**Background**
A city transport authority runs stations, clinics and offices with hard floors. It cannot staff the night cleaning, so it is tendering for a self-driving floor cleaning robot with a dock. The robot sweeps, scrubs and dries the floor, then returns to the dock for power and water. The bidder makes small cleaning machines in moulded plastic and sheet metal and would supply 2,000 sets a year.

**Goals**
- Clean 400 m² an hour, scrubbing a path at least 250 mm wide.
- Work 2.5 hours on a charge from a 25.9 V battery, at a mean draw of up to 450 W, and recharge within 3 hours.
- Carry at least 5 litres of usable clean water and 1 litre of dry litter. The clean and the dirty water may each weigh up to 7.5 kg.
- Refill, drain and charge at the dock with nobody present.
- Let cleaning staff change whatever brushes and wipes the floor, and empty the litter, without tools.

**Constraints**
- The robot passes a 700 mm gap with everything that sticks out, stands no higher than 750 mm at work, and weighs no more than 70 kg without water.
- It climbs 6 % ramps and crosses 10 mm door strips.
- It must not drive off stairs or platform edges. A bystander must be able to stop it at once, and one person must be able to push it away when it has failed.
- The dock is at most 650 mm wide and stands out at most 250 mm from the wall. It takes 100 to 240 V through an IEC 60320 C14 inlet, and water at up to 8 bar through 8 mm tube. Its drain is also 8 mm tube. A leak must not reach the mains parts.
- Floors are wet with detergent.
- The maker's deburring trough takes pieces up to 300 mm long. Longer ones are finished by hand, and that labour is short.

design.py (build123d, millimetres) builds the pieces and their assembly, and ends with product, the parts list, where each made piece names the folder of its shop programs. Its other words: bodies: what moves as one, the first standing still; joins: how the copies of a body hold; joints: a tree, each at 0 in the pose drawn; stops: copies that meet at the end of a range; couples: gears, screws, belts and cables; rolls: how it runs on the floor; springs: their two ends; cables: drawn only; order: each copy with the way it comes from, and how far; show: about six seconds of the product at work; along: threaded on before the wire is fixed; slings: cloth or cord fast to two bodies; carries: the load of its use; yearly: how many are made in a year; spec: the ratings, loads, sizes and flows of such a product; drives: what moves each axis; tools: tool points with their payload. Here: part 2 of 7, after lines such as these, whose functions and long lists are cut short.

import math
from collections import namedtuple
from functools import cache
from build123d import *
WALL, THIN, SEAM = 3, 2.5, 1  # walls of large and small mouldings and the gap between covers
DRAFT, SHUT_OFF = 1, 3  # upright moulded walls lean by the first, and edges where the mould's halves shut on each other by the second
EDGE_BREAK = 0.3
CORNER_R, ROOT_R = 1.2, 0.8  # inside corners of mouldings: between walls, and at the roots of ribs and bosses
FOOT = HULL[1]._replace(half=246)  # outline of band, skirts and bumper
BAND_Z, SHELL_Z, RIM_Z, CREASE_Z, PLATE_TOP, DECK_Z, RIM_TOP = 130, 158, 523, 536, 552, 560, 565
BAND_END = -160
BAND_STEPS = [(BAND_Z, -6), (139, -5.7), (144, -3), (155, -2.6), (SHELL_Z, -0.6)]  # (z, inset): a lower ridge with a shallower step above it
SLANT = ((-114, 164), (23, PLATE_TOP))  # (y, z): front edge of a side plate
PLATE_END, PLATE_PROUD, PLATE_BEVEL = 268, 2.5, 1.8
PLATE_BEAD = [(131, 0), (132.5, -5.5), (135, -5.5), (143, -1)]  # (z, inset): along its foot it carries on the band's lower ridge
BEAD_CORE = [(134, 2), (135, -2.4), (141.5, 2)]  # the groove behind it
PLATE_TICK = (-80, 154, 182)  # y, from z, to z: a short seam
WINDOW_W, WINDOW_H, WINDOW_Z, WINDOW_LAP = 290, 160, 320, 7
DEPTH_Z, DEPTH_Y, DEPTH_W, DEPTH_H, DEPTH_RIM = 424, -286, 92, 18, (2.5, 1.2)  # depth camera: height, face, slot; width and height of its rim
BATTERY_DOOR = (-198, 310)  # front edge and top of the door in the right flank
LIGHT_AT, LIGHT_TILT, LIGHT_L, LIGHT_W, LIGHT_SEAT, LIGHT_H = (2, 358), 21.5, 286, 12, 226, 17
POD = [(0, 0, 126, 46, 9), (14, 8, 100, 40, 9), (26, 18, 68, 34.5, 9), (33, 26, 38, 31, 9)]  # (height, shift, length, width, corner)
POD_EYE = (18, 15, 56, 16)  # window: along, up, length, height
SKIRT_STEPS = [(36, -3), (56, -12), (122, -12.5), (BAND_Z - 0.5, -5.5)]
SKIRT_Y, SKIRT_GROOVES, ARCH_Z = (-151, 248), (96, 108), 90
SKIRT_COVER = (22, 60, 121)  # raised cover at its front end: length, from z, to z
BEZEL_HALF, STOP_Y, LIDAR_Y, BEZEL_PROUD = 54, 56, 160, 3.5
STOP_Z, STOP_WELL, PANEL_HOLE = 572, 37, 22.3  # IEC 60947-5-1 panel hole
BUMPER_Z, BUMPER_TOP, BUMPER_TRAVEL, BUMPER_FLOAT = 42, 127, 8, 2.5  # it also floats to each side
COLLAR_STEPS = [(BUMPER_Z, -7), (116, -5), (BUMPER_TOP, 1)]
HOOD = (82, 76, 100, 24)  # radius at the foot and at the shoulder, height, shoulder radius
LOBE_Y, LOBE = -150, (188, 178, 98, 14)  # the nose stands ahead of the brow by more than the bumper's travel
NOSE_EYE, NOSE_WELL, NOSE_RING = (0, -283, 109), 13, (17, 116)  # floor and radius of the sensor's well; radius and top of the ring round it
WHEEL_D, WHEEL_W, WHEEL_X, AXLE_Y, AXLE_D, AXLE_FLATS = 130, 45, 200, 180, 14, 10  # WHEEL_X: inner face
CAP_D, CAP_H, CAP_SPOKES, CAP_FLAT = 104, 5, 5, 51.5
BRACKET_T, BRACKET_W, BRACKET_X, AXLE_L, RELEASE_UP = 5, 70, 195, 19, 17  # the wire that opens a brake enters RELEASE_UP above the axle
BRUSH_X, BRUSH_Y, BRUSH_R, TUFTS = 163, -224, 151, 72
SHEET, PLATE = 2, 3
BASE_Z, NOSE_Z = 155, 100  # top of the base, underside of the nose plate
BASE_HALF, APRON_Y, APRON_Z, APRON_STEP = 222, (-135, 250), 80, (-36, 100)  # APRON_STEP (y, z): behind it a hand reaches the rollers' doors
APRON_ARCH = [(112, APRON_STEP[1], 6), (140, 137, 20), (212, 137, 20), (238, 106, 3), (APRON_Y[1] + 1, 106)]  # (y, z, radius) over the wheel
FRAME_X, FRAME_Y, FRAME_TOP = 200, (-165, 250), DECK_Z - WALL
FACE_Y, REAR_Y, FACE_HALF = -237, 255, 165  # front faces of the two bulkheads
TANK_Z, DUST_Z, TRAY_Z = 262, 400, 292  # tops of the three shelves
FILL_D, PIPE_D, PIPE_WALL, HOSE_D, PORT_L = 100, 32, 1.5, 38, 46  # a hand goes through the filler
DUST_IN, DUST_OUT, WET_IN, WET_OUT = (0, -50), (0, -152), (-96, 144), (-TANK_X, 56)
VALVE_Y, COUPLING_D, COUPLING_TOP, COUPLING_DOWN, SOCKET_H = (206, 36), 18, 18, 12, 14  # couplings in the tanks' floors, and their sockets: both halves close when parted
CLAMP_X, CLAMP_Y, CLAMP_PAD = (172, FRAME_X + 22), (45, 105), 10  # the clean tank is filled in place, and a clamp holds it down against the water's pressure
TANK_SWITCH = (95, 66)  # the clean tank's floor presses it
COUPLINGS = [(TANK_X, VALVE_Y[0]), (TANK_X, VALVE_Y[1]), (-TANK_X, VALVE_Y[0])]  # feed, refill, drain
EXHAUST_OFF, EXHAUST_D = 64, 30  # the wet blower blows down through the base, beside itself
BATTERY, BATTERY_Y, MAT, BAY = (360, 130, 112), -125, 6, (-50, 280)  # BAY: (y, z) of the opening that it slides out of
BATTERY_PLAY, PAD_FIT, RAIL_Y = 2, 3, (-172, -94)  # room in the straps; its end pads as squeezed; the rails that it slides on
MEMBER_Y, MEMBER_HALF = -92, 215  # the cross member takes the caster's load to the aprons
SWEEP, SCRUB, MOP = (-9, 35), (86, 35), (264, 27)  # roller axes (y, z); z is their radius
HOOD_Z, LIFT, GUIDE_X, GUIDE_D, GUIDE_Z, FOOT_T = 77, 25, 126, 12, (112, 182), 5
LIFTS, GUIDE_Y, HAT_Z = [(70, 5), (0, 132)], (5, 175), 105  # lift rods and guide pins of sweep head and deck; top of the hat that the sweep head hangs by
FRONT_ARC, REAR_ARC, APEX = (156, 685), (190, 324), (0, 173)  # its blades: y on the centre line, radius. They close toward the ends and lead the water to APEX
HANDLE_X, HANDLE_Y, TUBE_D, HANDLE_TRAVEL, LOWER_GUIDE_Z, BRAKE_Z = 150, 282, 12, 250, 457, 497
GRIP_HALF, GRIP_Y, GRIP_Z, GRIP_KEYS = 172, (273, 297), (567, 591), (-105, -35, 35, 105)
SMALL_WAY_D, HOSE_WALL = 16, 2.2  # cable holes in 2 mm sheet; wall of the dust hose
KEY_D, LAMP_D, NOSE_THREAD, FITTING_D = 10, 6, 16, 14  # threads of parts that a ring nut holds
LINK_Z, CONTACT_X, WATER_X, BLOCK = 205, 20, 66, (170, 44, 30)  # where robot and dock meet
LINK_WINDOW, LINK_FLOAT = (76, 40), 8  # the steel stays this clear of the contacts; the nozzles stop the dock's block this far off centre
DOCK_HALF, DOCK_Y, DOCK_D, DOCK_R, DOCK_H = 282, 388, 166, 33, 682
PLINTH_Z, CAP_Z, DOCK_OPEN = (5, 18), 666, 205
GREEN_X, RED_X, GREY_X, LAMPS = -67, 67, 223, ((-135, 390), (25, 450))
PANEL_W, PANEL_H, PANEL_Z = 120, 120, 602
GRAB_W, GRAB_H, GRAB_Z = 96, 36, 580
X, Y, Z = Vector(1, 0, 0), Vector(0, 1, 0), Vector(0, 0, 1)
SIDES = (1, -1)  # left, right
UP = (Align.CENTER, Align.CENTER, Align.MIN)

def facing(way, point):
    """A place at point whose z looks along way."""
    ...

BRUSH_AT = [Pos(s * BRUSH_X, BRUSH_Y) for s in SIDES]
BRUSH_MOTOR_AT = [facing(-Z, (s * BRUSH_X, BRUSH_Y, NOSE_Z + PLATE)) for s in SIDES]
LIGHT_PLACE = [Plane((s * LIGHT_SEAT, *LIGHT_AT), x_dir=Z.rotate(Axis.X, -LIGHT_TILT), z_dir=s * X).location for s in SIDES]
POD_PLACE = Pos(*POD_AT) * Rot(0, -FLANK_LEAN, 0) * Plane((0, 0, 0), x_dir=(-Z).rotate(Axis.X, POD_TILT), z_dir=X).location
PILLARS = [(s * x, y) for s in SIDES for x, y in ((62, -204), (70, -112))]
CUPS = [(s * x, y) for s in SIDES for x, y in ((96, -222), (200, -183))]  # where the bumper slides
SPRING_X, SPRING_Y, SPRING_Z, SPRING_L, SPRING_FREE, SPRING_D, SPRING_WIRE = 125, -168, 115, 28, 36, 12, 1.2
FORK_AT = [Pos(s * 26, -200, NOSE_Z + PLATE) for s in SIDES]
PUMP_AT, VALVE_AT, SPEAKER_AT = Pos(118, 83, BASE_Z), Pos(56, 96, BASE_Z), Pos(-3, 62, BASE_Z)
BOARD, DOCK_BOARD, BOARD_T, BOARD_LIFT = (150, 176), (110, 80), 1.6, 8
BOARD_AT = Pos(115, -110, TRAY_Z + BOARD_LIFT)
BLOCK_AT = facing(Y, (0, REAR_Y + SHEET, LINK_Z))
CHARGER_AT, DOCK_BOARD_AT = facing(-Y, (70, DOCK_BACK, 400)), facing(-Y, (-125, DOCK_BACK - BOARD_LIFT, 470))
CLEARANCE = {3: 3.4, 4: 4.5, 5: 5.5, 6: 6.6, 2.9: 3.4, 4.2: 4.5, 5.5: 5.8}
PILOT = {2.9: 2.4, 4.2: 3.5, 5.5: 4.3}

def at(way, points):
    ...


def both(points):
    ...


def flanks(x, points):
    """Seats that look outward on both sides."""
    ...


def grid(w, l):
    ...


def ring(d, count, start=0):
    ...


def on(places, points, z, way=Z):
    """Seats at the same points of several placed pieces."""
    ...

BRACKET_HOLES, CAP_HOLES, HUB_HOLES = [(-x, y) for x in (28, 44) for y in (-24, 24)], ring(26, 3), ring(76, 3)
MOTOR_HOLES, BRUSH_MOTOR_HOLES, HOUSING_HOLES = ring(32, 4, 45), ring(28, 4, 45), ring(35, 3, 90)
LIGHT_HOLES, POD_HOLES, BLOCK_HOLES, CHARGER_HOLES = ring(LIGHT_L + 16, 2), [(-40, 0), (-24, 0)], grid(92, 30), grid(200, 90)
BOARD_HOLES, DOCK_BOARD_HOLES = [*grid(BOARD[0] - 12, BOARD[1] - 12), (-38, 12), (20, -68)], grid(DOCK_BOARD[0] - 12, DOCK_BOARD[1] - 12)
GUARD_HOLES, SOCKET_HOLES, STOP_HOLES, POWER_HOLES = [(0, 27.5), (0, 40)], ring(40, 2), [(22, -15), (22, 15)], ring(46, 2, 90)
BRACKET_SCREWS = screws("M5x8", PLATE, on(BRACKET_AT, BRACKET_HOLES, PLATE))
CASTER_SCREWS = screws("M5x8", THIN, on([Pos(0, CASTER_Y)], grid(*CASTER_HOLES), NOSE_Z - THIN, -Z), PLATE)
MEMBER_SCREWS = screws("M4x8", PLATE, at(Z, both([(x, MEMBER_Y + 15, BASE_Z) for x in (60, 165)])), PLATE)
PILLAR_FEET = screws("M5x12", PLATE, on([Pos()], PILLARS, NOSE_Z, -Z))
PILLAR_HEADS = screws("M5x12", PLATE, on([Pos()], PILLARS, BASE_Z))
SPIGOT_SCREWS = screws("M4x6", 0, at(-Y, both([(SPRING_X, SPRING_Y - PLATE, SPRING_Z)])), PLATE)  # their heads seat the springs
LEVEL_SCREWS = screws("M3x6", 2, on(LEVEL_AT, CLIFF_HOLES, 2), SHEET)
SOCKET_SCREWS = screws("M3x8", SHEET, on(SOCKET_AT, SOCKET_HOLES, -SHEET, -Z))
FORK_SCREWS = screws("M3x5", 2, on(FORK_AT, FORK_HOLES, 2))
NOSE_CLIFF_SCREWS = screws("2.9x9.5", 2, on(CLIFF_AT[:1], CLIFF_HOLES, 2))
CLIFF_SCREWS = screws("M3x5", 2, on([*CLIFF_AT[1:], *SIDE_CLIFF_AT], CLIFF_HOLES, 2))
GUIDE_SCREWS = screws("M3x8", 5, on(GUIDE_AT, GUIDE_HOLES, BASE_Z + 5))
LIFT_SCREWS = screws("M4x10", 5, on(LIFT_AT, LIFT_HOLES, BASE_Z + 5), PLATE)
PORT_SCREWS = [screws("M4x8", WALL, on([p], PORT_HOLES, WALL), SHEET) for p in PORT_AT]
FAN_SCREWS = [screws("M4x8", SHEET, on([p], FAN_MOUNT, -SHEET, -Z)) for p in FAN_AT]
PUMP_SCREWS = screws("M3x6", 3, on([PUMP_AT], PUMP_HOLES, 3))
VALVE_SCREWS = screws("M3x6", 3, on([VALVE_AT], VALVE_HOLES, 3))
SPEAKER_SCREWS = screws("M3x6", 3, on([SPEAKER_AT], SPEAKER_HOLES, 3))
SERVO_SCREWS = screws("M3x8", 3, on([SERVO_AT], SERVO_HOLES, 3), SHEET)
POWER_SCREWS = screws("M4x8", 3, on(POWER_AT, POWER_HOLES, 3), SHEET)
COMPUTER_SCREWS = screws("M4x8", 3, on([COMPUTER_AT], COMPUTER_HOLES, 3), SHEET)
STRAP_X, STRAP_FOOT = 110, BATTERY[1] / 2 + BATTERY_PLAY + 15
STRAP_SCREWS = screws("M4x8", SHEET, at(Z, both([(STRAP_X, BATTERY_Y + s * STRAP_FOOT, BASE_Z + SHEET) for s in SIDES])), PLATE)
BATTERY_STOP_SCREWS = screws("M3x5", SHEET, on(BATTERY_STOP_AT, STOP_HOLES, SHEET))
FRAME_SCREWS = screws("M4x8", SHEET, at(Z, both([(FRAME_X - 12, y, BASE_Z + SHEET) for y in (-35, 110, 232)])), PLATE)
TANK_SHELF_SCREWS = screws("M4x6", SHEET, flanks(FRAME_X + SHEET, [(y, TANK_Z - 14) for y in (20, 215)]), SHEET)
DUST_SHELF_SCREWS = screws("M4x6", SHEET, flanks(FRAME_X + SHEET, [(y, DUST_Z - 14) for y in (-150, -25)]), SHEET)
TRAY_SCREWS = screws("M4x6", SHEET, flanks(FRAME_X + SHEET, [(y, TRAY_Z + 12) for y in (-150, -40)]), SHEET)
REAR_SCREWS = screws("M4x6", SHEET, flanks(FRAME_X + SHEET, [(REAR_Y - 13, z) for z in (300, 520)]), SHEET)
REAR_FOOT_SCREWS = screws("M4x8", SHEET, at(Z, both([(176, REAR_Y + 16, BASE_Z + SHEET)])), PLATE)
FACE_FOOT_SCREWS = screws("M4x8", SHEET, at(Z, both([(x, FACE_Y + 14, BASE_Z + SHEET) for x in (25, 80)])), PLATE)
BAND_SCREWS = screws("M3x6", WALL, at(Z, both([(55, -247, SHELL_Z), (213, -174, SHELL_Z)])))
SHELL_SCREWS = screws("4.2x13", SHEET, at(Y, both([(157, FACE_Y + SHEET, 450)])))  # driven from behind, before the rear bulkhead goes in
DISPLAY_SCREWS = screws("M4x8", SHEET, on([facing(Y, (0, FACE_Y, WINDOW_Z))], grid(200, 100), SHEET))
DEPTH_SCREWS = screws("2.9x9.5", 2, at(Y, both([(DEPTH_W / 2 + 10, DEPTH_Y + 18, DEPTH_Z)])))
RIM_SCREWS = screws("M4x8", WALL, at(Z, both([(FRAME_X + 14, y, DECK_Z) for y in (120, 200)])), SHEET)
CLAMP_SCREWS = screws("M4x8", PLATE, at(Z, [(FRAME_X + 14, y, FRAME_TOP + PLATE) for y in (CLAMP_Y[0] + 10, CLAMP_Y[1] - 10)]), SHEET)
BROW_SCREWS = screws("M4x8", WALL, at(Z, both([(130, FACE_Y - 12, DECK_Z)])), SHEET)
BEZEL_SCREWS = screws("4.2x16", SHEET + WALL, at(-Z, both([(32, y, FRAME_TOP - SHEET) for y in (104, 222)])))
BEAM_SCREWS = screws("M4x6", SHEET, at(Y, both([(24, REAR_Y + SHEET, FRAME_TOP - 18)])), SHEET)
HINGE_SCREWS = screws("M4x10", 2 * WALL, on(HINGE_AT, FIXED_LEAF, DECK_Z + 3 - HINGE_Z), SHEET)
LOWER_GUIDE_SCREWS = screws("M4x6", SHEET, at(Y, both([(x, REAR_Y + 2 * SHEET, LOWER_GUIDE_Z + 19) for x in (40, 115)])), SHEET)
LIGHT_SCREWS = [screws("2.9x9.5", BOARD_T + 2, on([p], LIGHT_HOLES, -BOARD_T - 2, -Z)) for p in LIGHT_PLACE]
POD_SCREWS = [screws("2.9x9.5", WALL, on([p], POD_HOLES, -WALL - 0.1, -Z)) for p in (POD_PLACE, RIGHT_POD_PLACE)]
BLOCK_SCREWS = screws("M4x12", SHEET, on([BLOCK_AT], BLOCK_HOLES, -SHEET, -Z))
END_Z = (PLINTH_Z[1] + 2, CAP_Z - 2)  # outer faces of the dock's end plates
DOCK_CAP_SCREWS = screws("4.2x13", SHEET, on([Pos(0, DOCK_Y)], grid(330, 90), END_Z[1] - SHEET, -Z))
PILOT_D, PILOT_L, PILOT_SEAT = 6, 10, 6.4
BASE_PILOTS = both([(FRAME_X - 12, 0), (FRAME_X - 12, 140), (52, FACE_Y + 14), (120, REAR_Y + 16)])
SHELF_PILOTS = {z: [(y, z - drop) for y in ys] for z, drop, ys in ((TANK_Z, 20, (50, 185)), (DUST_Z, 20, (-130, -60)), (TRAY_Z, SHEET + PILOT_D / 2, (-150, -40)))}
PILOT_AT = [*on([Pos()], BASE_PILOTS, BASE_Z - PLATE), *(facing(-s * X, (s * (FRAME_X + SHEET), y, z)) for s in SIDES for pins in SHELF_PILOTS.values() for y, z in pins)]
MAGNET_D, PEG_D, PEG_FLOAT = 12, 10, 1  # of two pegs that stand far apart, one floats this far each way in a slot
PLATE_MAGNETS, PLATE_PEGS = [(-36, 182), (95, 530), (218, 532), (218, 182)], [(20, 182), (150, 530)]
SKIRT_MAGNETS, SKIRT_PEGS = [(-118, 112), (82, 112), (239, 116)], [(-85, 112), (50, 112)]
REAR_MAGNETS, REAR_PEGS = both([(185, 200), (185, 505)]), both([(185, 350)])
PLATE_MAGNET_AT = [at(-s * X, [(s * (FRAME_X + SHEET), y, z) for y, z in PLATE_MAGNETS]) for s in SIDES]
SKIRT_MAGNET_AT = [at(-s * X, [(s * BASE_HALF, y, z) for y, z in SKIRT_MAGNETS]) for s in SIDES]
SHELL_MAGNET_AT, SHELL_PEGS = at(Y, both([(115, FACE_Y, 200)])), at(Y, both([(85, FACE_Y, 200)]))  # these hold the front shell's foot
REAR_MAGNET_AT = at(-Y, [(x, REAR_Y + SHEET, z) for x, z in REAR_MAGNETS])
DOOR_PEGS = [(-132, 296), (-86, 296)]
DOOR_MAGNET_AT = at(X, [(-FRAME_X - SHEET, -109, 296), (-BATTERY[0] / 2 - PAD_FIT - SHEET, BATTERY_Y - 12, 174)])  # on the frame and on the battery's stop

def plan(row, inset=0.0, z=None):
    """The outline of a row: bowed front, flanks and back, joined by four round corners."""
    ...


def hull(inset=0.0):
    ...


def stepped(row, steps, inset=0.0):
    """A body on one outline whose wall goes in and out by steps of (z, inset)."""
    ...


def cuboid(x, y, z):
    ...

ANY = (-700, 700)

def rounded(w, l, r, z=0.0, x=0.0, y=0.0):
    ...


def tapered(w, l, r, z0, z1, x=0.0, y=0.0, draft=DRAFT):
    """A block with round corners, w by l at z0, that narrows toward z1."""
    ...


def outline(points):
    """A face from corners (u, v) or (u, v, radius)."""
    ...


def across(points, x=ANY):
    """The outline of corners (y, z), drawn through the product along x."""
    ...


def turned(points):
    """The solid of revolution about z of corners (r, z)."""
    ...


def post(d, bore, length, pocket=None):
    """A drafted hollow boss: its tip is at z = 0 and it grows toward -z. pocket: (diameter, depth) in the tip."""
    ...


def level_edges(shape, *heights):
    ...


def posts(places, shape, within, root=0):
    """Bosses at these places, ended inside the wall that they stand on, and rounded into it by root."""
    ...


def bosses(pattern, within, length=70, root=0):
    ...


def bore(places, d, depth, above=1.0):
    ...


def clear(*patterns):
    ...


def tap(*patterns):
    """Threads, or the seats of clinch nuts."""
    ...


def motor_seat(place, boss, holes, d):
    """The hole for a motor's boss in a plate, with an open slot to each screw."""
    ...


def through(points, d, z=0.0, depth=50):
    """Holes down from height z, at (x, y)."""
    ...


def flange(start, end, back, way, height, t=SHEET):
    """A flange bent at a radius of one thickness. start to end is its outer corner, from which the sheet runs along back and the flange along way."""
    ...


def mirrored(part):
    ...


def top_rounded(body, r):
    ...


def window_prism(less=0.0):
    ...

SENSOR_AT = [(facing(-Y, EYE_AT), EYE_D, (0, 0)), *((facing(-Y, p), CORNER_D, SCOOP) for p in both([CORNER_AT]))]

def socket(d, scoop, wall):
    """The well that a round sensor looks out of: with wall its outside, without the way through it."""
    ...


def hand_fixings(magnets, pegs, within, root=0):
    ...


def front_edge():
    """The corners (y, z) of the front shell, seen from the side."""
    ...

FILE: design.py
def front_trim():
    return across(front_edge())


def door_way(less=0.0):
    """Where the battery slides out through the right flank. Its top edge rises toward the back, for draft."""
    y, z = BATTERY_DOOR
    return across([(y + less, BAND_Z), (0, BAND_Z), (0, z + 5 - less), (y + less, z - less, 10 - less)], (-400, -100))


def shell_trim():
    return front_trim() - door_way()


def depth_slot(more=0.0):
    with BuildPart() as slot:
        with BuildSketch(facing(-Y, (0, -250, DEPTH_Z))):
            SlotOverall(DEPTH_W + 2 * more, DEPTH_H + 2 * more)
        extrude(amount=80)
    return slot.part


def make_front_shell():
    with BuildPart() as shell:
        add(hull())
        add(hull(WALL), mode=Mode.SUBTRACT)
        add(shell_trim(), mode=Mode.INTERSECT)
        for place, d, scoop in SENSOR_AT:
            well, funnel = socket(d, scoop, THIN)
            posts([place], funnel, hull(0.8 * WALL), ROOT_R)
            posts([place], well, hull(WALL / 2))
            add([place * body for body in socket(d, scoop, 0)], mode=Mode.SUBTRACT)
        add(window_prism() - hull(WALL / 2), mode=Mode.SUBTRACT)  # the ledge that the window is glued on
        add(window_prism(WINDOW_LAP), mode=Mode.SUBTRACT)
        add((depth_slot(DEPTH_RIM[0]) & hull(-DEPTH_RIM[1])) - hull(WALL / 2))
        add(depth_slot(), mode=Mode.SUBTRACT)
        bosses(SHELL_SCREWS, hull(WALL / 2))
        hand_fixings(SHELL_MAGNET_AT, SHELL_PEGS, hull(WALL / 2))
        bosses(DEPTH_SCREWS, hull(WALL / 2))
    return shell.part


def make_battery_door():
    with BuildPart() as door:
        add(hull())
        add(hull(WALL), mode=Mode.SUBTRACT)
        add(front_trim() & door_way(SEAM / 2), mode=Mode.INTERSECT)
        hand_fixings(DOOR_MAGNET_AT, at(X, [(-FRAME_X - SHEET, y, z) for y, z in DOOR_PEGS]), hull(0.8 * WALL), ROOT_R)
    return door.part


def make_face_window():
    with BuildPart() as window:
        add(window_prism(0.5))
        add(hull(-0.8), mode=Mode.INTERSECT)
        add(hull(WALL / 2), mode=Mode.SUBTRACT)
    return window.part


def plate_trim(x=(100, 400)):
    (y0, z0), (y1, z1) = SLANT
    low = BAND_Z + 0.3
    return across([(BAND_END + SEAM, low), (PLATE_END, low, 14), (PLATE_END, z1, 6), (y1, z1, 22), (y0 - 2, SHELL_Z + 1, 10), (BAND_END + SEAM, SHELL_Z)], x)


def along_foot(steps, short=0.0):
    """A stepped body as long as the bead of a side plate, less short at each end."""
    return stepped(FOOT, steps) & across(span(BAND_END + 2 * SEAM + short, PLATE_END - 14 - short, BAND_Z, SHELL_Z), (100, 400))


@cache
def make_left_side_plate():
    middle = hull(WALL / 2 - PLATE_PROUD)
    with BuildPart() as plate:
        add(hull(-PLATE_PROUD))
        add(hull(WALL - PLATE_PROUD), mode=Mode.SUBTRACT)
        add(plate_trim(), mode=Mode.INTERSECT)
        skin = [f for f in plate.faces() if f.geom_type == GeomType.BSPLINE and f.normal_at().X > 0]
        chamfer([e for f in skin for e in f.edges() if sum(e.is_same(o) for g in skin for o in g.edges()) == 1], PLATE_BEVEL)
        add(along_foot(PLATE_BEAD) - middle)
        add(along_foot(BEAD_CORE, WALL), mode=Mode.SUBTRACT)
        y, z0, z1 = PLATE_TICK
        add(cuboid((200, 300), (y - 0.5, y + 0.5), (z0, z1)) - hull(0.5 - PLATE_PROUD), mode=Mode.SUBTRACT)
        with BuildSketch(LIGHT_PLACE[0]):
            SlotOverall(LIGHT_L + 0.6, LIGHT_W + 0.6)
        extrude(amount=20, mode=Mode.SUBTRACT)
        bosses(LIGHT_SCREWS[0], middle)
        hand_fixings(PLATE_MAGNET_AT[0], at(-X, [(FRAME_X + SHEET, y, z) for y, z in PLATE_PEGS]), middle)
        bore(at(X, [p.position for p in POD_SCREWS[0].seats]), 3.6, 2, 6)
        bore(at(X, [(POD_PLACE * Pos(POD_EYE[0], 8)).position]), 14, 8, 6)  # the camera's lead
    return plate.part


def make_right_side_plate():
    return mirrored(make_left_side_plate())


def lens_body(wall=0.0):
    return tapered(LIGHT_L - 2 * wall, LIGHT_W - 2 * wall, LIGHT_W / 2 - wall - 0.2, -1 - 2 * bool(wall), LIGHT_H - wall)


def make_light_lens():
    with BuildPart() as lens:
        with BuildSketch():
            SlotOverall(LIGHT_L + 26, LIGHT_W + 5)
        extrude(amount=-2)
        add(lens_body())
        fillet(edges(Select.NEW), ROOT_R)
        fillet(lens.faces().sort_by(Axis.Z)[-1].edges(), 1.5)
        add(top_rounded(lens_body(1.8), ROOT_R), mode=Mode.SUBTRACT)
        through(LIGHT_HOLES, CLEARANCE[2.9], 1)
    return lens.part


def pod_body(wall=0.0):
    rows = [(h - wall * (k in (0, len(POD) - 1)), shift + 0.4 * wall, l - 3.1 * wall, w - 2.1 * wall, r - wall) for k, (h, shift, l, w, r) in enumerate(POD)]
    return Solid.make_loft([rounded(l, w, r, h, shift, 0.1 * h) for h, shift, l, w, r in rows])


def pod_eye(less=0.0, start=-30, end=-8):
    along, up, length, height = POD_EYE
    return facing(-Y, (along, end, up)) * Solid.extrude(Face(rounded(length - 2 * less, height - 2 * less, 4 - less)), Z * (end - start))


@cache
def make_left_pod():
    with BuildPart() as pod:
        add(pod_body())
        add(pod_body(THIN), mode=Mode.SUBTRACT)
        posts(on([Pos()], POD_HOLES, 0, -Z), post(6.2, PILOT[2.9], 40), pod_body(THIN / 2))
        add(pod_eye(), mode=Mode.SUBTRACT)
    return pod.part


def make_right_pod():
    with BuildPart() as pod:
        add(make_left_pod().mirror(Plane.XZ))
    return pod.part


def band_room(wall):
    return stepped(FOOT, [(BAND_Z - 1, BAND_STEPS[0][1]), *BAND_STEPS[1:3], (SHELL_Z - wall, BAND_STEPS[3][1])], wall)


def end_cut(low, top):
    """The corners (y, z) of what lies behind the ends of band or bumper."""
    return [(BAND_END, low), (BAND_END - (top - low) * math.tan(math.radians(SHUT_OFF)), top), (400, top), (400, low)]


BAND_CUT, BUMPER_CUT = end_cut(BAND_Z - 1, SHELL_Z + 1), end_cut(BUMPER_Z - 1, BAND_Z)
BAND_HOLE = 4  # wide for M3: it takes up the band's shrinkage


def make_waist_band():
    with BuildPart() as band:
        add(stepped(FOOT, BAND_STEPS))
        add(band_room(WALL), mode=Mode.SUBTRACT)
        opening = stepped(FOOT, [(150, 7), (160, 7)]) - [Pos(p.position) * Solid.make_cylinder(8, 20, Plane((0, 0, -10))) for p in BAND_SCREWS.seats]
        add(opening, mode=Mode.SUBTRACT)
        add(across(BAND_CUT), mode=Mode.SUBTRACT)
        bore(BAND_SCREWS.seats, BAND_HOLE, WALL + 1)
    return band.part


def blended(bodies, r, ahead):
    """The union of bodies, with the valleys between them rounded ahead of y."""
    whole = bodies[0] + bodies[1:]
    valleys = [e for e in new_edges(*bodies, combined=whole) if e.geom_type == GeomType.BSPLINE and e.center().Y < ahead and e.center().Z > BUMPER_Z + 8]
    return whole.fillet(r, valleys) if r else whole


def bumper_body(wall=0.0, blends=(0, 0)):
    """A collar with a hood over each brush and a nose between them; with wall, the room under it."""
    low = BUMPER_Z - 2 * bool(wall)
    steps = [(low, COLLAR_STEPS[0][1]), (COLLAR_STEPS[1][0] - wall / 2, COLLAR_STEPS[1][1]), (BUMPER_TOP - wall, COLLAR_STEPS[2][1] - wall / 2)]
    foot, shoulder, top, r = HOOD
    hood = turned([(0, low), (foot - wall, low), (shoulder - wall, top - wall, r - wall), (20, top + 8 - wall), (0, top + 8 - wall)])
    foot, shoulder, top, r = LOBE
    lobe = turned([(0, low), (foot - wall, low), (shoulder - wall, top - wall, r - wall), (90, top + 20 - wall), (0, top + 20 - wall)])
    lobe = (Pos(0, LOBE_Y) * Rot(0, 0, 90) * lobe) & cuboid((-150, 150), (-400, -200), ANY)
    (x, y, floor), (ring_r, top) = NOSE_EYE, NOSE_RING
    swell = blended([lobe, *(p * Rot(0, 0, 90) * hood for p in BRUSH_AT)], blends[0], -245)
    body = blended([stepped(FOOT, steps, wall), swell], blends[1], -170)
    rise = [(NOSE_WELL + 0.5, floor - 9), (NOSE_WELL, floor - wall), (0, floor - wall)] if wall else [(ring_r + 1, floor - 9), (ring_r, top, 1.5), (0, top)]
    body += Pos(x, y) * turned([(0, floor - 9), *rise])
    return body - Pos(x, y) * turned([(0, floor - wall), (NOSE_WELL - 0.5 + wall, floor - wall), (NOSE_WELL + wall, top + 1), (0, top + 1)])


WASHER_D, SHOULDER_D, SHOULDER_L = 20, 8, 6


def cup(x, y, wall):
    """A well in the bumper's top, whose slotted floor slides on the nose plate under a washer."""
    floor, w = NOSE_Z + PLATE + 0.1 + (WALL + 0.6) * (not wall), WASHER_D + 2 * BUMPER_FLOAT + 1 + 2 * wall
    return tapered(w, w + BUMPER_TRAVEL, w / 2 - 1, floor, BUMPER_TOP + (-1 if wall else 1), x, y - BUMPER_TRAVEL / 2, -DRAFT)


def cup_slot(seated):
    """The bumper floats and swings on its shoulders, so nothing cocks. The inner slots end in vees, which centre it and turn a push from the side into travel."""
    r = SHOULDER_D / 2
    side, apex = r + BUMPER_FLOAT, r * math.sqrt(2)
    if seated:
        return [(0, apex, 2), (-side, apex - side, 2), (-side, side - apex - BUMPER_TRAVEL, 2), (0, -apex - BUMPER_TRAVEL, 2),
                (side, side - apex - BUMPER_TRAVEL, 2), (side, apex - side, 2)]
    return span(-side, side, -r - BUMPER_TRAVEL, r + 1.5, 2)


def rib(x, y, z0, z1):
    """A drafted rib that hangs from z1 down to z0."""
    return tapered(x[1] - x[0], y[1] - y[0], 0.5, z1, z0, sum(x) / 2, sum(y) / 2, 0.6)


def bumper_slots(points, d, depth, lean=0):
    """Room in the bumper's top for what stands through it."""
    with BuildPart() as slots:
        with BuildSketch(Plane.XY.offset(BAND_Z - depth)):
            with Locations(*[(x, y - BUMPER_TRAVEL / 2) for x, y in points]):
                SlotCenterToCenter(BUMPER_TRAVEL, d, rotation=90)
        extrude(amount=depth, taper=-lean)
    return list(slots.solids())


def motor_slots():
    return bumper_slots(both([(BRUSH_X, BRUSH_Y)]), 42, 11, SHUT_OFF)


def make_bumper():
    under = BUMPER_TOP - 1
    with BuildPart() as bumper:
        add(bumper_body(0, (10, 4)))
        add(bumper_body(WALL, (9, 6)), mode=Mode.SUBTRACT)
        add(across(BUMPER_CUT), mode=Mode.SUBTRACT)
        add([cup(x, y, THIN) for x, y in CUPS])
        add([cup(x, y, 0) for x, y in CUPS], mode=Mode.SUBTRACT)
        for s in SIDES:  # a pocket for each spring and a flag for each fork sensor
            end = SPRING_Y - PLATE - SPRING_L
            add(rib((s * SPRING_X - 9.5, s * SPRING_X + 9.5), (end - 2.4, end + 0.1), SPRING_Z - 8, under))
            add([rib((s * SPRING_X + d - 1.2, s * SPRING_X + d + 1.2), (end - 1, end + 14), SPRING_Z - 7, under) for d in (-7.8, 7.8)])
        for p in FORK_AT:
            add(rib((p.position.X - 1.2, p.position.X + 1.2), (p.position.Y - 14, p.position.Y - 1.5), NOSE_Z + 10, under))
        for x, y in CUPS:
            cut_out(Plane((x, y, NOSE_Z + PLATE)), cup_slot(abs(x) < BRUSH_X), t=WALL + 1)
        add([*bumper_slots([*PILLARS[::2], (0, -204)], 20, 7), *motor_slots()], mode=Mode.SUBTRACT)
        through([NOSE_EYE[:2]], NOSE_THREAD + 0.3, NOSE_EYE[2] + 1, 6)
        bosses(NOSE_CLIFF_SCREWS, bumper_body(WALL / 2), 30)
    return bumper.part


@cache
def skirt_body(inset=0.0):
    """The body inside the skirts; its outside has two grooves."""
    (z0, i0), (z1, i1), (z2, i2), top = SKIRT_STEPS
    grooves = [(z + dz, i1 + di) for z in SKIRT_GROOVES for dz, di in ((-2.5, 0), (0, 1.2), (2.5, 0))] * (not inset)
    return stepped(FOOT, [(z0 - 10, i0 + 4.5), (z1, i1), *grooves, (z2, i2), (top[0] + 3, top[1] + 2.8)], inset)


def skirt_trim():
    (y0, y1), low, top = SKIRT_Y, SKIRT_STEPS[0][0], SKIRT_STEPS[-1][0]
    return across([(y0, low, 4), (AXLE_Y - 82, low, 10), (AXLE_Y - 58, ARCH_Z, 20), (y1, ARCH_Z, 4), (y1, top), (y0, top)], (100, 400))


@cache
def make_left_skirt():
    with BuildPart() as skirt:
        add(skirt_body())
        fillet(level_edges(skirt, *SKIRT_GROOVES), WALL / 2)
        length, z0, z1 = SKIRT_COVER
        add(skirt_body(-1) & across(span(SKIRT_Y[0] - 5, SKIRT_Y[0] + length, z0, z1, 3), (100, 400)))
        add(skirt_body(WALL).fillet(WALL / 2, level_edges(skirt_body(WALL), SKIRT_STEPS[2][0])), mode=Mode.SUBTRACT)
        add(skirt_trim(), mode=Mode.INTERSECT)
        hand_fixings(SKIRT_MAGNET_AT[0], at(-X, [(BASE_HALF, y, z) for y, z in SKIRT_PEGS]), skirt_body(0.8 * WALL), ROOT_R)
    return skirt.part


def make_right_skirt():
    return mirrored(make_left_skirt())


@cache
def rear_body(inset=0.0, crease=0.0):
    """The hull over a plain skirt, whose back stands less proud than its flanks. Its shoulder slopes at 45 degrees, and is rounded into the hull by crease."""
    (z0, i0), (z1, i1), (z2, i2), _ = SKIRT_STEPS
    foot, rise = FOOT._replace(rear=FOOT.rear - 7.5), 20
    rows = [plan(foot, i + inset, z) for z, i in ((z0 - 10, i0 - 6), (z1, i1), (z2 - inset / 2, i2), (z2 - inset / 2 + rise, i2 + inset / 2 + rise))]
    body = Solid.make_loft(rows, ruled=True) + hull(inset + 0.5)
    return body.fillet(crease, [e for e in body.edges() if all(z2 + 1 < (e @ u).Z < z2 + rise for u in (0, 1))]) if crease else body


def rear_trim():
    low, step, y0, y1 = SKIRT_STEPS[0][0], BAND_Z - 1, SKIRT_Y[1] + 2 * SEAM, PLATE_END + SEAM
    return across([(y0, low + 1), (400, low + 3), (400, PLATE_TOP - 3), (y1, PLATE_TOP), (y1, step), (y0, step - 0.5)])


def make_rear_plate():
    with BuildPart() as plate:
        add(rear_body(crease=WALL / 2))
        add(rear_body(WALL).fillet(WALL / 2, level_edges(rear_body(WALL), SKIRT_STEPS[2][0] - WALL / 2)), mode=Mode.SUBTRACT)
        add(rear_trim(), mode=Mode.INTERSECT)
        with BuildSketch(Plane.XZ.offset(-280)):  # the dock reaches contacts and water here
            with Locations((0, LINK_Z)):
                RectangleRounded(BLOCK[0] - 4, BLOCK[1] - 2, 8)
        extrude(amount=-30, mode=Mode.SUBTRACT)
        hand_fixings(REAR_MAGNET_AT, at(-Y, [(x, REAR_Y + SHEET, z) for x, z in REAR_PEGS]), hull(WALL / 2 + 0.5), ROOT_R)
    return plate.part


def cap_body(wall=0.0):
    """The hub cap: a flat face round a sunken hub."""
    r = CAP_D / 2
    if wall:
        return turned([(17 + wall, -1), (r - wall, -1), (r - 1.2 - wall, CAP_H - wall, CORNER_R), (19 + wall, CAP_H - wall, CORNER_R)])
    return turned([(0, 0), (r, 0), (r - 1.5, CAP_H), (20, CAP_H), (16.5, THIN), (0, THIN)])


def make_hub_cap():
    with BuildPart() as cap:
        add(cap_body())
        add(cap_body(THIN), mode=Mode.SUBTRACT)
        with BuildSketch(Plane.XY.offset(CAP_H)) as spokes:
            Circle(CAP_D / 2 - 11)
            Circle(24, mode=Mode.SUBTRACT)
            with PolarLocations(CAP_D / 4, CAP_SPOKES):
                Rectangle(CAP_D / 2, 12, mode=Mode.SUBTRACT)
            fillet(spokes.vertices(), 3)
        extrude(amount=-CAP_H, mode=Mode.SUBTRACT)
        through(CAP_HOLES, CLEARANCE[3], CAP_H)
        add(cuboid((CAP_FLAT, CAP_D), ANY, ANY), mode=Mode.SUBTRACT)  # a flat at the rim's foot keeps the gate's vestige off the wheel
    return cap.part


def grip_body(wall=0.0):
    (y0, y1), (z0, z1) = GRIP_Y, GRIP_Z
    body = tapered(2 * GRIP_HALF - 2 * wall, y1 - y0 - 2 * wall, 9 - wall, z0 - bool(wall), z1 - wall, 0, (y0 + y1) / 2)
    return body.fillet(4 - wall, body.faces().sort_by(Axis.Z)[-1].edges())


def grip_moulding():
    with BuildPart() as grip:
        add(grip_body())
        add(grip_body(THIN), mode=Mode.SUBTRACT)
        posts(at(-Z, both([(HANDLE_X, HANDLE_Y, FRAME_TOP + 1.5)])), post(TUBE_D + 4.8, TUBE_D + 0.7, 40), grip_body(THIN / 2) + cuboid(ANY, ANY, (500, GRIP_Z[0] + 5)))
        add(tapered(12, 5.5, 1, FRAME_TOP, GRIP_Z[1] - THIN - 1, HANDLE_X - 9, HANDLE_Y), mode=Mode.SUBTRACT)  # the keys' lead
        through([(x, sum(GRIP_Y) / 2) for x in GRIP_KEYS], KEY_D + 0.3, GRIP_Z[1] + 1, 5)
    return grip.part


GRIP_PIN_Z = GRIP_Z[0] + 6


def make_handle_grip():
    with BuildPart() as grip:
        add(grip_moulding())
        bore(at(Y, both([(HANDLE_X, GRIP_Y[1], GRIP_PIN_Z)])), 3, 30)
    return grip.part


# ---------------------------------------------------------------- dock covers
def dock_cap_body(wall=0.0):
    body = tapered(2 * (DOCK_HALF - wall) + 1, DOCK_D - 2 * wall + 1, DOCK_R + 0.5 - wall, CAP_Z - bool(wall), DOCK_H - wall, 0, DOCK_Y)
    return body.fillet(6 - wall, body.faces().sort_by(Axis.Z)[-1].edges())


DOCK_KEYS = [(x, DOCK_Y) for x in (GREEN_X, RED_X, -GREY_X, GREY_X)]


def make_dock_cap():
    with BuildPart() as cap:
        add(dock_cap_body())
        add(dock_cap_body(WALL), mode=Mode.SUBTRACT)
        bosses(DOCK_CAP_SCREWS, cuboid(ANY, ANY, (600, DOCK_H - WALL / 2)))
        through(DOCK_KEYS, PANEL_HOLE, DOCK_H + 1)
        through(LAMPS, LAMP_D + 0.3, DOCK_H + 1)
    return cap.part


def plinth_body(wall=0.0):
    return tapered(2 * (DOCK_HALF - wall), DOCK_D - 2 * wall, DOCK_R - wall, PLINTH_Z[1] + bool(wall), PLINTH_Z[0] + wall, 0, DOCK_Y, 3)


DOCK_FEET = [(x, DOCK_Y + y) for x, y in grid(440, 128)]


def make_dock_plinth():
    with BuildPart() as plinth:
        add(plinth_body())
        add(plinth_body(WALL), mode=Mode.SUBTRACT)
        fillet(level_edges(plinth, PLINTH_Z[0] + WALL), CORNER_R)
        floor = cuboid(ANY, ANY, (PLINTH_Z[0] + WALL / 2, 100))
        posts([Pos(x, y, END_Z[0]) for x, y in DOCK_FEET], post(12, 7, 20), floor)  # the feet tighten on these
        fillet([e for e in edges(Select.NEW) if e.radius > 5], ROOT_R)
        through([*DOCK_FEET, (0, DOCK_Y)], CLEARANCE[6], PLINTH_Z[1])  # feet and drain
    return plinth.part


RECESS_LAP, RECESS_R = 6, 1  # flange of a recess; its inside corners. The round at the flange's root centres it in the cabinet


def recess_body(w, h, r, depth, wall=0.0):
    """A pocket behind a wall of the dock: its outside, or with wall the hollow."""
    body = tapered(w - 2 * (RECESS_LAP + wall), h - 2 * (RECESS_LAP + wall), r - wall, 1 + 2 * bool(wall), wall - depth, draft=1.5)
    return body.fillet(RECESS_R + 2 - wall, level_edges(body, wall - depth))


def recess(w, h, r, depth):
    with BuildPart() as pocket:
        with BuildSketch():
            RectangleRounded(w, h, r + 2)
        extrude(amount=2)
        add(recess_body(w, h, r, depth))
        fillet(edges(Select.NEW), RECESS_R)
        add(recess_body(w, h, r, depth, 2), mode=Mode.SUBTRACT)
    return pocket.part


PANEL_DEPTH, PANEL_R, GRAB_DEPTH, GRAB_R = 9, 6, 24, 5


def make_dock_panel():
    with BuildPart() as panel:
        add(recess(PANEL_W, PANEL_H, PANEL_R, PANEL_DEPTH))
        through([(0, 0)], 16, 0)
    return panel.part


def make_dock_grip():
    return recess(GRAB_W, GRAB_H, GRAB_R, GRAB_DEPTH)


# ---------------------------------------------------------------- frame
def flat(shape, plane, t=SHEET):
    """Starts a sheet piece: its flat middle, from a face or from corners."""
    face = outline(shape) if isinstance(shape, list) else shape
    extrude(plane * face, amount=t, dir=plane.z_dir)


def edges_broken(piece, t=SHEET):
    """A sheet piece whose outline and windows are brushed off on both sides."""
    with BuildPart() as part:
        add(piece)
        skins = [f for f in part.faces() if 2 * f.area > t * sum(e.length for e in f.edges())]
        chamfer([e for f in skins for e in f.edges() if not e.is_closed and sum(e.is_same(o) for g in skins for o in g.edges()) == 1], EDGE_BREAK)
    return part.part


def span(u0, u1, v0, v1, r=0):
    """The corners of a rectangle."""
    return [(u, v, r) if r else (u, v) for u, v in ((u0, v0), (u1, v0), (u1, v1), (u0, v1))]


def cut_out(plane, *shapes, t=SHEET):
    for corners in shapes:
        extrude(plane.offset(-1) * outline(corners), amount=t + 2, dir=plane.z_dir, mode=Mode.SUBTRACT)


def symmetric(half):
    """An outline from its corners on one side."""
    return [*half, *((-u, *rest) for u, *rest in half[::-1])]


BRUSH_BOSS_D, BOSS_D = 22, 25  # centring bosses of the 36 and 42 mm gear motors
SWEEP_WAY, SPRAY_WAY, SCRUB_WAY, MOP_WAY, HUB_WAY, FRONT_WAY, NOSE_WAY = (36, -47), (50, 52), (-48, 104), (48, 238), (166, 229), (0, -201), (0, -217)  # cable holes
BASE_WAYS, WAY_D = [SWEEP_WAY, SPRAY_WAY, SCRUB_WAY, MOP_WAY, *both([HUB_WAY]), FRONT_WAY], 20

def hose_slot(z, parts, d):
    """Room for the wet hose in a sheet: from and to these parts of its way from the squeegee to the tank."""
    a, b = (Vector(APEX) + (Vector(WET_IN) - Vector(APEX)) * k for k in parts)
    with BuildSketch(Plane.XY.offset(z + 1)) as slot:
        SlotCenterPoint((a + b) / 2, b, d)
    extrude(slot.sketch, amount=-PLATE - 2, mode=Mode.SUBTRACT)


def make_base_plate():
    low, (y0, y1) = BASE_Z - PLATE, APRON_Y
    level = Plane.XY.offset(low)
    with BuildPart() as base:
        flat(Face(plan(FOOT, 6, 0)) & outline(span(-BASE_HALF, BASE_HALF, -300, 286)), level, PLATE)
        cut_out(level, *(span(s * (BASE_HALF - 3 * PLATE), s * 260, y0 - 5, y1 + 5, 2) for s in SIDES), t=PLATE)
        for s in SIDES:  # aprons for the skirts
            flange((s * BASE_HALF, y0, BASE_Z), (s * BASE_HALF, y1, BASE_Z), -s * X, -Z, BASE_Z - APRON_Z, PLATE)
        y, z = APRON_STEP
        add(across([(y, 0), (y, z, 8), *APRON_ARCH, (y1 + 1, 0)]), mode=Mode.SUBTRACT)
        bore(flanks(BASE_HALF, SKIRT_PEGS), PEG_D + 0.5, PLATE + 1)
        cut_out(level, *(span(s * BRUSH_X - 19, s * BRUSH_X + 19, -300, BRUSH_Y + 19, 18) for s in SIDES), t=PLATE)
        hose_slot(BASE_Z, (0.58, 1), 45)
        for points, d in (([(0, SWEEP[0] - 3)], 54), (LIFTS, GUIDE_D + 3), (both([(GUIDE_X, y) for y in GUIDE_Y]), 20.3), (BASE_WAYS, WAY_D), (BASE_PILOTS, PILOT_SEAT),
                          ([(WET_OUT[0] + EXHAUST_OFF, WET_OUT[1])], EXHAUST_D + 8)):
            through(points, d, BASE_Z + 1, PLATE + 2)
        bore(on([SPEAKER_AT], [(0, 0), *ring(38, 6)], 0), 15, PLATE + 1)
        clear(BRACKET_SCREWS, PILLAR_HEADS, MEMBER_SCREWS)
        tap(CLIFF_SCREWS, GUIDE_SCREWS, LIFT_SCREWS, PUMP_SCREWS, VALVE_SCREWS, SPEAKER_SCREWS, STRAP_SCREWS, FRAME_SCREWS,
            REAR_FOOT_SCREWS, FACE_FOOT_SCREWS, BAND_SCREWS, BATTERY_STOP_SCREWS)
    return base.part


def make_cross_member():
    top = BASE_Z - PLATE
    with BuildPart() as member:
        flat(span(-MEMBER_HALF, MEMBER_HALF, MEMBER_Y + 2 * PLATE, MEMBER_Y + 25), Plane.XY.offset(top - PLATE), PLATE)
        flange((-MEMBER_HALF, MEMBER_Y, top), (MEMBER_HALF, MEMBER_Y, top), Y, -Z, 30, PLATE)
        tap(MEMBER_SCREWS)
    return member.part


def make_nose_plate():
    level = Plane.XY.offset(NOSE_Z)
    with BuildPart() as nose:
        flat(Face(plan(FOOT, 7, 0)) & outline(symmetric([(217, -300), (217, -166, 6), (86, -166, 10), (86, -98, 10), (45, -98, 6), (38, -86, 6)])), level, PLATE)
        cut_out(level, *(span(x - 15, x + 15, SPRING_Y - 3 * PLATE, -150, 2) for x in (SPRING_X, -SPRING_X)), t=PLATE)
        for x in (SPRING_X, -SPRING_X):
            flange((x - 10, SPRING_Y, NOSE_Z), (x + 10, SPRING_Y, NOSE_Z), -Y, Z, 22.5, PLATE)
        for place in BRUSH_MOTOR_AT:
            motor_seat(place, BRUSH_BOSS_D + 0.2, BRUSH_MOTOR_HOLES, CLEARANCE[3])
        through(CUPS, 6.2, NOSE_Z + 5)
        through([NOSE_WAY], WAY_D, NOSE_Z + 5)
        clear(PILLAR_FEET)
        tap(CASTER_SCREWS, SPIGOT_SCREWS, FORK_SCREWS)
    return nose.part


def make_wheel_bracket():
    t, axle = BRACKET_T, WHEEL_D / 2 - BASE_Z + PLATE
    with BuildPart() as bracket:
        flat(symmetric([(BRACKET_W / 2, -2 * t), (BRACKET_W / 2, -35), (20, axle - 20, 12)]), Plane.YZ.offset(-t), t)
        flange((0, -BRACKET_W / 2, 0), (0, BRACKET_W / 2, 0), -Z, -X, 54, t)
        with BuildSketch(Plane.YZ.offset(1)):  # the flats of the axle carry the torque
            with Locations((0, axle)):
                Circle(AXLE_D / 2 + 0.1)
                Rectangle(AXLE_FLATS + 0.2, 20, mode=Mode.INTERSECT)
            with Locations((0, axle + RELEASE_UP)):
                Circle(CLEARANCE[5] / 2)
        extrude(amount=-t - 2, mode=Mode.SUBTRACT)
        through(BRACKET_HOLES, 5, 1, t + 2)
    return bracket.part


def pilot_holes():
    through(BASE_PILOTS, PILOT_D + 0.3, BASE_Z + SHEET + 1, SHEET + 2)


def peg_seats(fixed, floating):
    """A hole for one peg of a cover, and for the other a slot that points at it and takes up the moulding's shrinkage."""
    bore([fixed], PEG_D + 0.5, SHEET + 1)
    with BuildSketch(Plane(floating.position, x_dir=fixed.position - floating.position, z_dir=Plane(floating).z_dir).offset(1)) as slot:
        SlotCenterToCenter(2 * PEG_FLOAT, PEG_D + 0.5)
    extrude(slot.sketch, amount=-SHEET - 2, mode=Mode.SUBTRACT)


@cache
def make_left_side_frame():
    (y0, y1), side = FRAME_Y, Plane.YZ.offset(FRAME_X)
    with BuildPart() as frame:
        flat([(y0, BAY[1], 6), (*BAY, 4), (BAY[0], BASE_Z + 2 * SHEET), (y1, BASE_Z + 2 * SHEET), (y1, FRAME_TOP - 3 * SHEET, 5), (y0, FRAME_TOP - 3 * SHEET, 30)], side)
        flange((FRAME_X + SHEET, BAY[0], BASE_Z), (FRAME_X + SHEET, y1, BASE_Z), Z, -X, 22)
        flange((FRAME_X, 45, FRAME_TOP), (FRAME_X, 225, FRAME_TOP), -Z, X, 22)
        cut_out(side, span(-135, 0, 410, 518, 12), span(45, 205, 275, 505, 12))
        cut_out(side, [(-148, 316, 8), (-26, 316, 5), (-26, 300, 8), (20, 300, 8), (20, 372, 8), (-148, 372, 8)])  # power board and fuse come out here
        peg_seats(*at(X, [(FRAME_X + SHEET, y, z) for y, z in PLATE_PEGS]))
        bore(at(X, [(FRAME_X + SHEET, y, z) for y, z in DOOR_PEGS]), PEG_D + 0.5, SHEET + 1)
        pilot_holes()
        bore(PILOT_AT[len(BASE_PILOTS):], PILOT_SEAT, 1, SHEET + 1)
        clear(FRAME_SCREWS, TANK_SHELF_SCREWS, DUST_SHELF_SCREWS, TRAY_SCREWS, REAR_SCREWS)
        tap(RIM_SCREWS, CLAMP_SCREWS)
    return frame.part


def make_right_side_frame():
    return mirrored(make_left_side_frame())


def upright(y):
    """The plane of a bulkhead whose front face is at y: u is x, v is z."""
    return Plane.XZ.offset(-y - SHEET)


def make_face_bulkhead():
    low, top = BASE_Z + 3 * SHEET, FRAME_TOP - 3 * SHEET
    with BuildPart() as face:
        flat(symmetric([(135, low, 4), (135, 210, 10), (FACE_HALF, 240, 10), (FACE_HALF, top, 8)]), upright(FACE_Y))
        flange((-92, FACE_Y, BASE_Z), (92, FACE_Y, BASE_Z), Z, Y, 23)
        flange((-142, FACE_Y + SHEET, FRAME_TOP), (142, FACE_Y + SHEET, FRAME_TOP), -Z, -Y, 23)  # forward, clear of the driver for the foot's screws
        cut_out(upright(FACE_Y), span(-75, 75, 285, 355, 12), span(-125, 125, 410, 525, 12))
        bore(SHELL_PEGS, PEG_D + 0.5, 1, SHEET + 1)
        pilot_holes()
        clear(FACE_FOOT_SCREWS, SHELL_SCREWS, DISPLAY_SCREWS)
        tap(BROW_SCREWS)
    return face.part


LINKS = [(x, 0) for x in (CONTACT_X, -CONTACT_X, WATER_X, -WATER_X, 0)]  # contacts, water, infrared link
GUIDE_END, BUSH_D = HANDLE_Y + 9.5, TUBE_D + 2


def link_openings(place, water_d):
    """In the sheet whose outer face lies at place: one window round both contacts, and a hole for each water line."""
    w, h = LINK_WINDOW
    cut_out(Plane(place).offset(-SHEET), span(-w / 2, w / 2, -h / 2, h / 2, 8))
    bore(on([place], LINKS[2:4], 0), water_d, SHEET + 1)


def make_rear_bulkhead():
    half = FRAME_X - 3 * SHEET
    with BuildPart() as rear:
        flat(span(-half, half, BASE_Z + 3 * SHEET, FRAME_TOP - 3 * SHEET, 4), upright(REAR_Y))
        flange((-186, REAR_Y, BASE_Z), (186, REAR_Y, BASE_Z), Z, Y, 25)
        flange((-168, REAR_Y, FRAME_TOP), (168, REAR_Y, FRAME_TOP), -Z, Y, GUIDE_END - REAR_Y)
        for s in SIDES:
            flange((s * FRAME_X, REAR_Y + SHEET, 285), (s * FRAME_X, REAR_Y + SHEET, 535), -s * X, -Y, 23)
        cut_out(upright(REAR_Y), span(-95, 95, 275, 415, 12), span(-95, 95, 500, 526, 12))
        link_openings(BLOCK_AT, 20)
        pilot_holes()
        peg_seats(*at(Y, [(x, REAR_Y + SHEET, z) for x, z in REAR_PEGS]))
        through(both([(HANDLE_X, HANDLE_Y)]), BUSH_D, FRAME_TOP + 1, 4)
        clear(REAR_FOOT_SCREWS, BEAM_SCREWS, BLOCK_SCREWS)
        tap(REAR_SCREWS, HINGE_SCREWS, LOWER_GUIDE_SCREWS, LEVEL_SCREWS)
    return rear.part


def make_handle_guide():
    """A channel: its lower leg holds the bushes, its upper leg the friction sleeves."""
    y, end, low = REAR_Y + SHEET, HANDLE_X + 14, LOWER_GUIDE_Z - SHEET
    with BuildPart() as guide:
        flat(span(-end, end, low + 2 * SHEET, BRAKE_Z - 2 * SHEET), upright(y))
        for z, back in ((low, Z), (BRAKE_Z, -Z)):
            flange((-end, y, z), (end, y, z), back, Y, GUIDE_END - y)
        through(both([(HANDLE_X, HANDLE_Y)]), BUSH_D, BRAKE_Z + 1)
        clear(LOWER_GUIDE_SCREWS)
    return guide.part


def shelf(z, y0, y1, fixing, tabs=(), up=False):
    """A shelf between the side frames. Its ends are folded down and notched for their pilot pins, or folded up as tabs."""
    end, corner, r = FRAME_X - 3 * SHEET, z - SHEET * up, PILOT_D / 2
    flat(span(-end, end, y0, y1, 4), Plane.XY.offset(z - SHEET))
    for s in SIDES:
        for a, b in tabs or [(max(y0 + 6, FRAME_Y[0]), y1 - 6)]:
            flange((s * FRAME_X, a, corner), (s * FRAME_X, b, corner), -s * X, Z if up else -Z, 22)
    if not up:
        add([across(span(y - r - 0.2, y + r + 0.2, pin - 10, pin + r)) for y, pin in SHELF_PILOTS[z]], mode=Mode.SUBTRACT)
    tap(fixing)


SHELF_Y, LEG_Y, LEG_W, LEG_TAB, STUB_HOLE = (-3, 245), 12, 40, 20, PIPE_D + 4


def make_tank_shelf():
    with BuildPart() as part:
        shelf(TANK_Z, SHELF_Y[0] + 3 * SHEET, SHELF_Y[1] - 3 * SHEET, TANK_SHELF_SCREWS)
        for y, back in zip(SHELF_Y, (Y, -Y)):  # these carry the water's weight to the frames
            flange((15 - FRAME_X, y, TANK_Z - SHEET), (FRAME_X - 15, y, TANK_Z - SHEET), back, Z, 22)
        cut_out(Plane.XY.offset(TANK_Z - SHEET), span(-42, 42, 30, 215, 12), span(-LEG_TAB / 2 - 1, LEG_TAB / 2 + 1, LEG_Y - 1, LEG_Y + SHEET + 1))
        through([WET_IN, WET_OUT], STUB_HOLE, TANK_Z + 1)
        through(COUPLINGS, COUPLING_D + 4, TANK_Z + 1)
        through([TANK_SWITCH], FITTING_D + 0.5, TANK_Z + 1)
        clear(FAN_SCREWS[1], SOCKET_SCREWS)
        tap(PORT_SCREWS[2])
    return part.part


def make_tank_clamp():
    """Line pressure lifts the tank by its refill coupling with 25 N behind the dock's reducer, and with 204 N at 8 bar if that fails."""
    with BuildPart() as clamp:
        flat(span(*CLAMP_X, *CLAMP_Y, 3), Plane.XY.offset(FRAME_TOP), PLATE)
        clear(CLAMP_SCREWS)
    return clamp.part


def make_clamp_pad():
    with BuildPart() as pad:
        flat(span(CLAMP_X[0], CLAMP_X[0] + CLAMP_PAD, *CLAMP_Y, 3), Plane.XY)
    return pad.part


def make_dust_shelf():
    with BuildPart() as part:
        shelf(DUST_Z, -205, -8, DUST_SHELF_SCREWS)
        cut_out(Plane.XY.offset(DUST_Z - SHEET), span(118, 178, -180, -35, 12))
        through([DUST_IN, DUST_OUT], STUB_HOLE, DUST_Z + 1)
        clear(FAN_SCREWS[0])
        tap(PORT_SCREWS[1], SERVO_SCREWS)
    return part.part


STANDOFF_D = 4.2
STANDOFF_AT = [*on([BOARD_AT], BOARD_HOLES, -BOARD_LIFT - SHEET), *on([DOCK_BOARD_AT], DOCK_BOARD_HOLES, -BOARD_LIFT - SHEET)]


def make_electronics_tray():
    with BuildPart() as part:
        level = Plane.XY.offset(TRAY_Z - SHEET)
        shelf(TRAY_Z, -200, -18, TRAY_SCREWS, [(FRAME_Y[0], -138), (-52, -24)], up=True)
        through([(x, -25) for x in (-145, -99, -48, 62, 100, 120, 144, 168)], 5.5, TRAY_Z + 1)  # the harness is tied to these; its ties are left out
        cut_out(level, span(-36, 36, -110, 0, 15), *(span(s * (FRAME_X - PILOT_L), s * 210, -136, -54, 2) for s in SIDES))  # for the hose; to pass the pins above
        bore(STANDOFF_AT[:len(BOARD_HOLES)], STANDOFF_D, 1, SHEET + 1)
        tap(COMPUTER_SCREWS, POWER_SCREWS)
    return part.part


def make_lidar_beam():
    with BuildPart() as beam:
        flat(span(-40, 40, LEG_Y + 4 * SHEET, REAR_Y - 3 * SHEET, 3), Plane.XY.offset(FRAME_TOP - SHEET))
        for s in SIDES:
            flange((s * 46, 26, FRAME_TOP), (s * 46, REAR_Y - 14, FRAME_TOP), -s * X, -Z, 18)
        flange((-33, REAR_Y, FRAME_TOP), (33, REAR_Y, FRAME_TOP), -Y, -Z, 27)
        flange((-LEG_W / 2, LEG_Y, FRAME_TOP), (LEG_W / 2, LEG_Y, FRAME_TOP), Y, -Z, FRAME_TOP - TANK_Z)  # a blow on the stop button goes down this leg
        flat(span(-LEG_TAB / 2, LEG_TAB / 2, TANK_Z - 8, TANK_Z), upright(LEG_Y))
        through([(0, STOP_Y)], 40, FRAME_TOP + 1)
        through([(0, LIDAR_Y)], SMALL_WAY_D, FRAME_TOP + 1)
        clear(BEZEL_SCREWS)
        tap(BEAM_SCREWS)
    return beam.part


def hat(half, high, foot, length):
    """Starts a hat section across y that stands on z = 0. Its feet count from the inside of its legs."""
    w = length / 2
    flat(span(-w, w, 2 * SHEET - half, half - 2 * SHEET), Plane.XY.offset(high - SHEET))
    for s in SIDES:
        flange((-w, s * half, high), (w, s * half, high), -s * Y, -Z, high - 2 * SHEET)
        flange((-w, s * (half - SHEET), 0), (w, s * (half - SHEET), 0), Z, s * Y, foot)


def make_battery_strap():
    with BuildPart() as strap:
        hat(BATTERY[1] / 2 + BATTERY_PLAY + SHEET, MAT + BATTERY[2] + BATTERY_PLAY + SHEET, 22, 24)
        through([(0, s * STRAP_FOOT) for s in SIDES], CLEARANCE[4], SHEET + 1)
    return strap.part


def make_battery_stop():
    with BuildPart() as stop:
        flat([(2 * SHEET, -25), (29, -25, 4), (29, 25, 4), (2 * SHEET, 25)], Plane.XY)
        flange((0, -25, 0), (0, 25, 0), X, Z, 30)
        through(STOP_HOLES, CLEARANCE[3], SHEET + 1)
    return stop.part


RAIL = (BATTERY[0] - 20, 20)


def make_battery_rail():
    with BuildPart() as rail:
        Box(*RAIL, MAT, align=UP)
    return rail.part
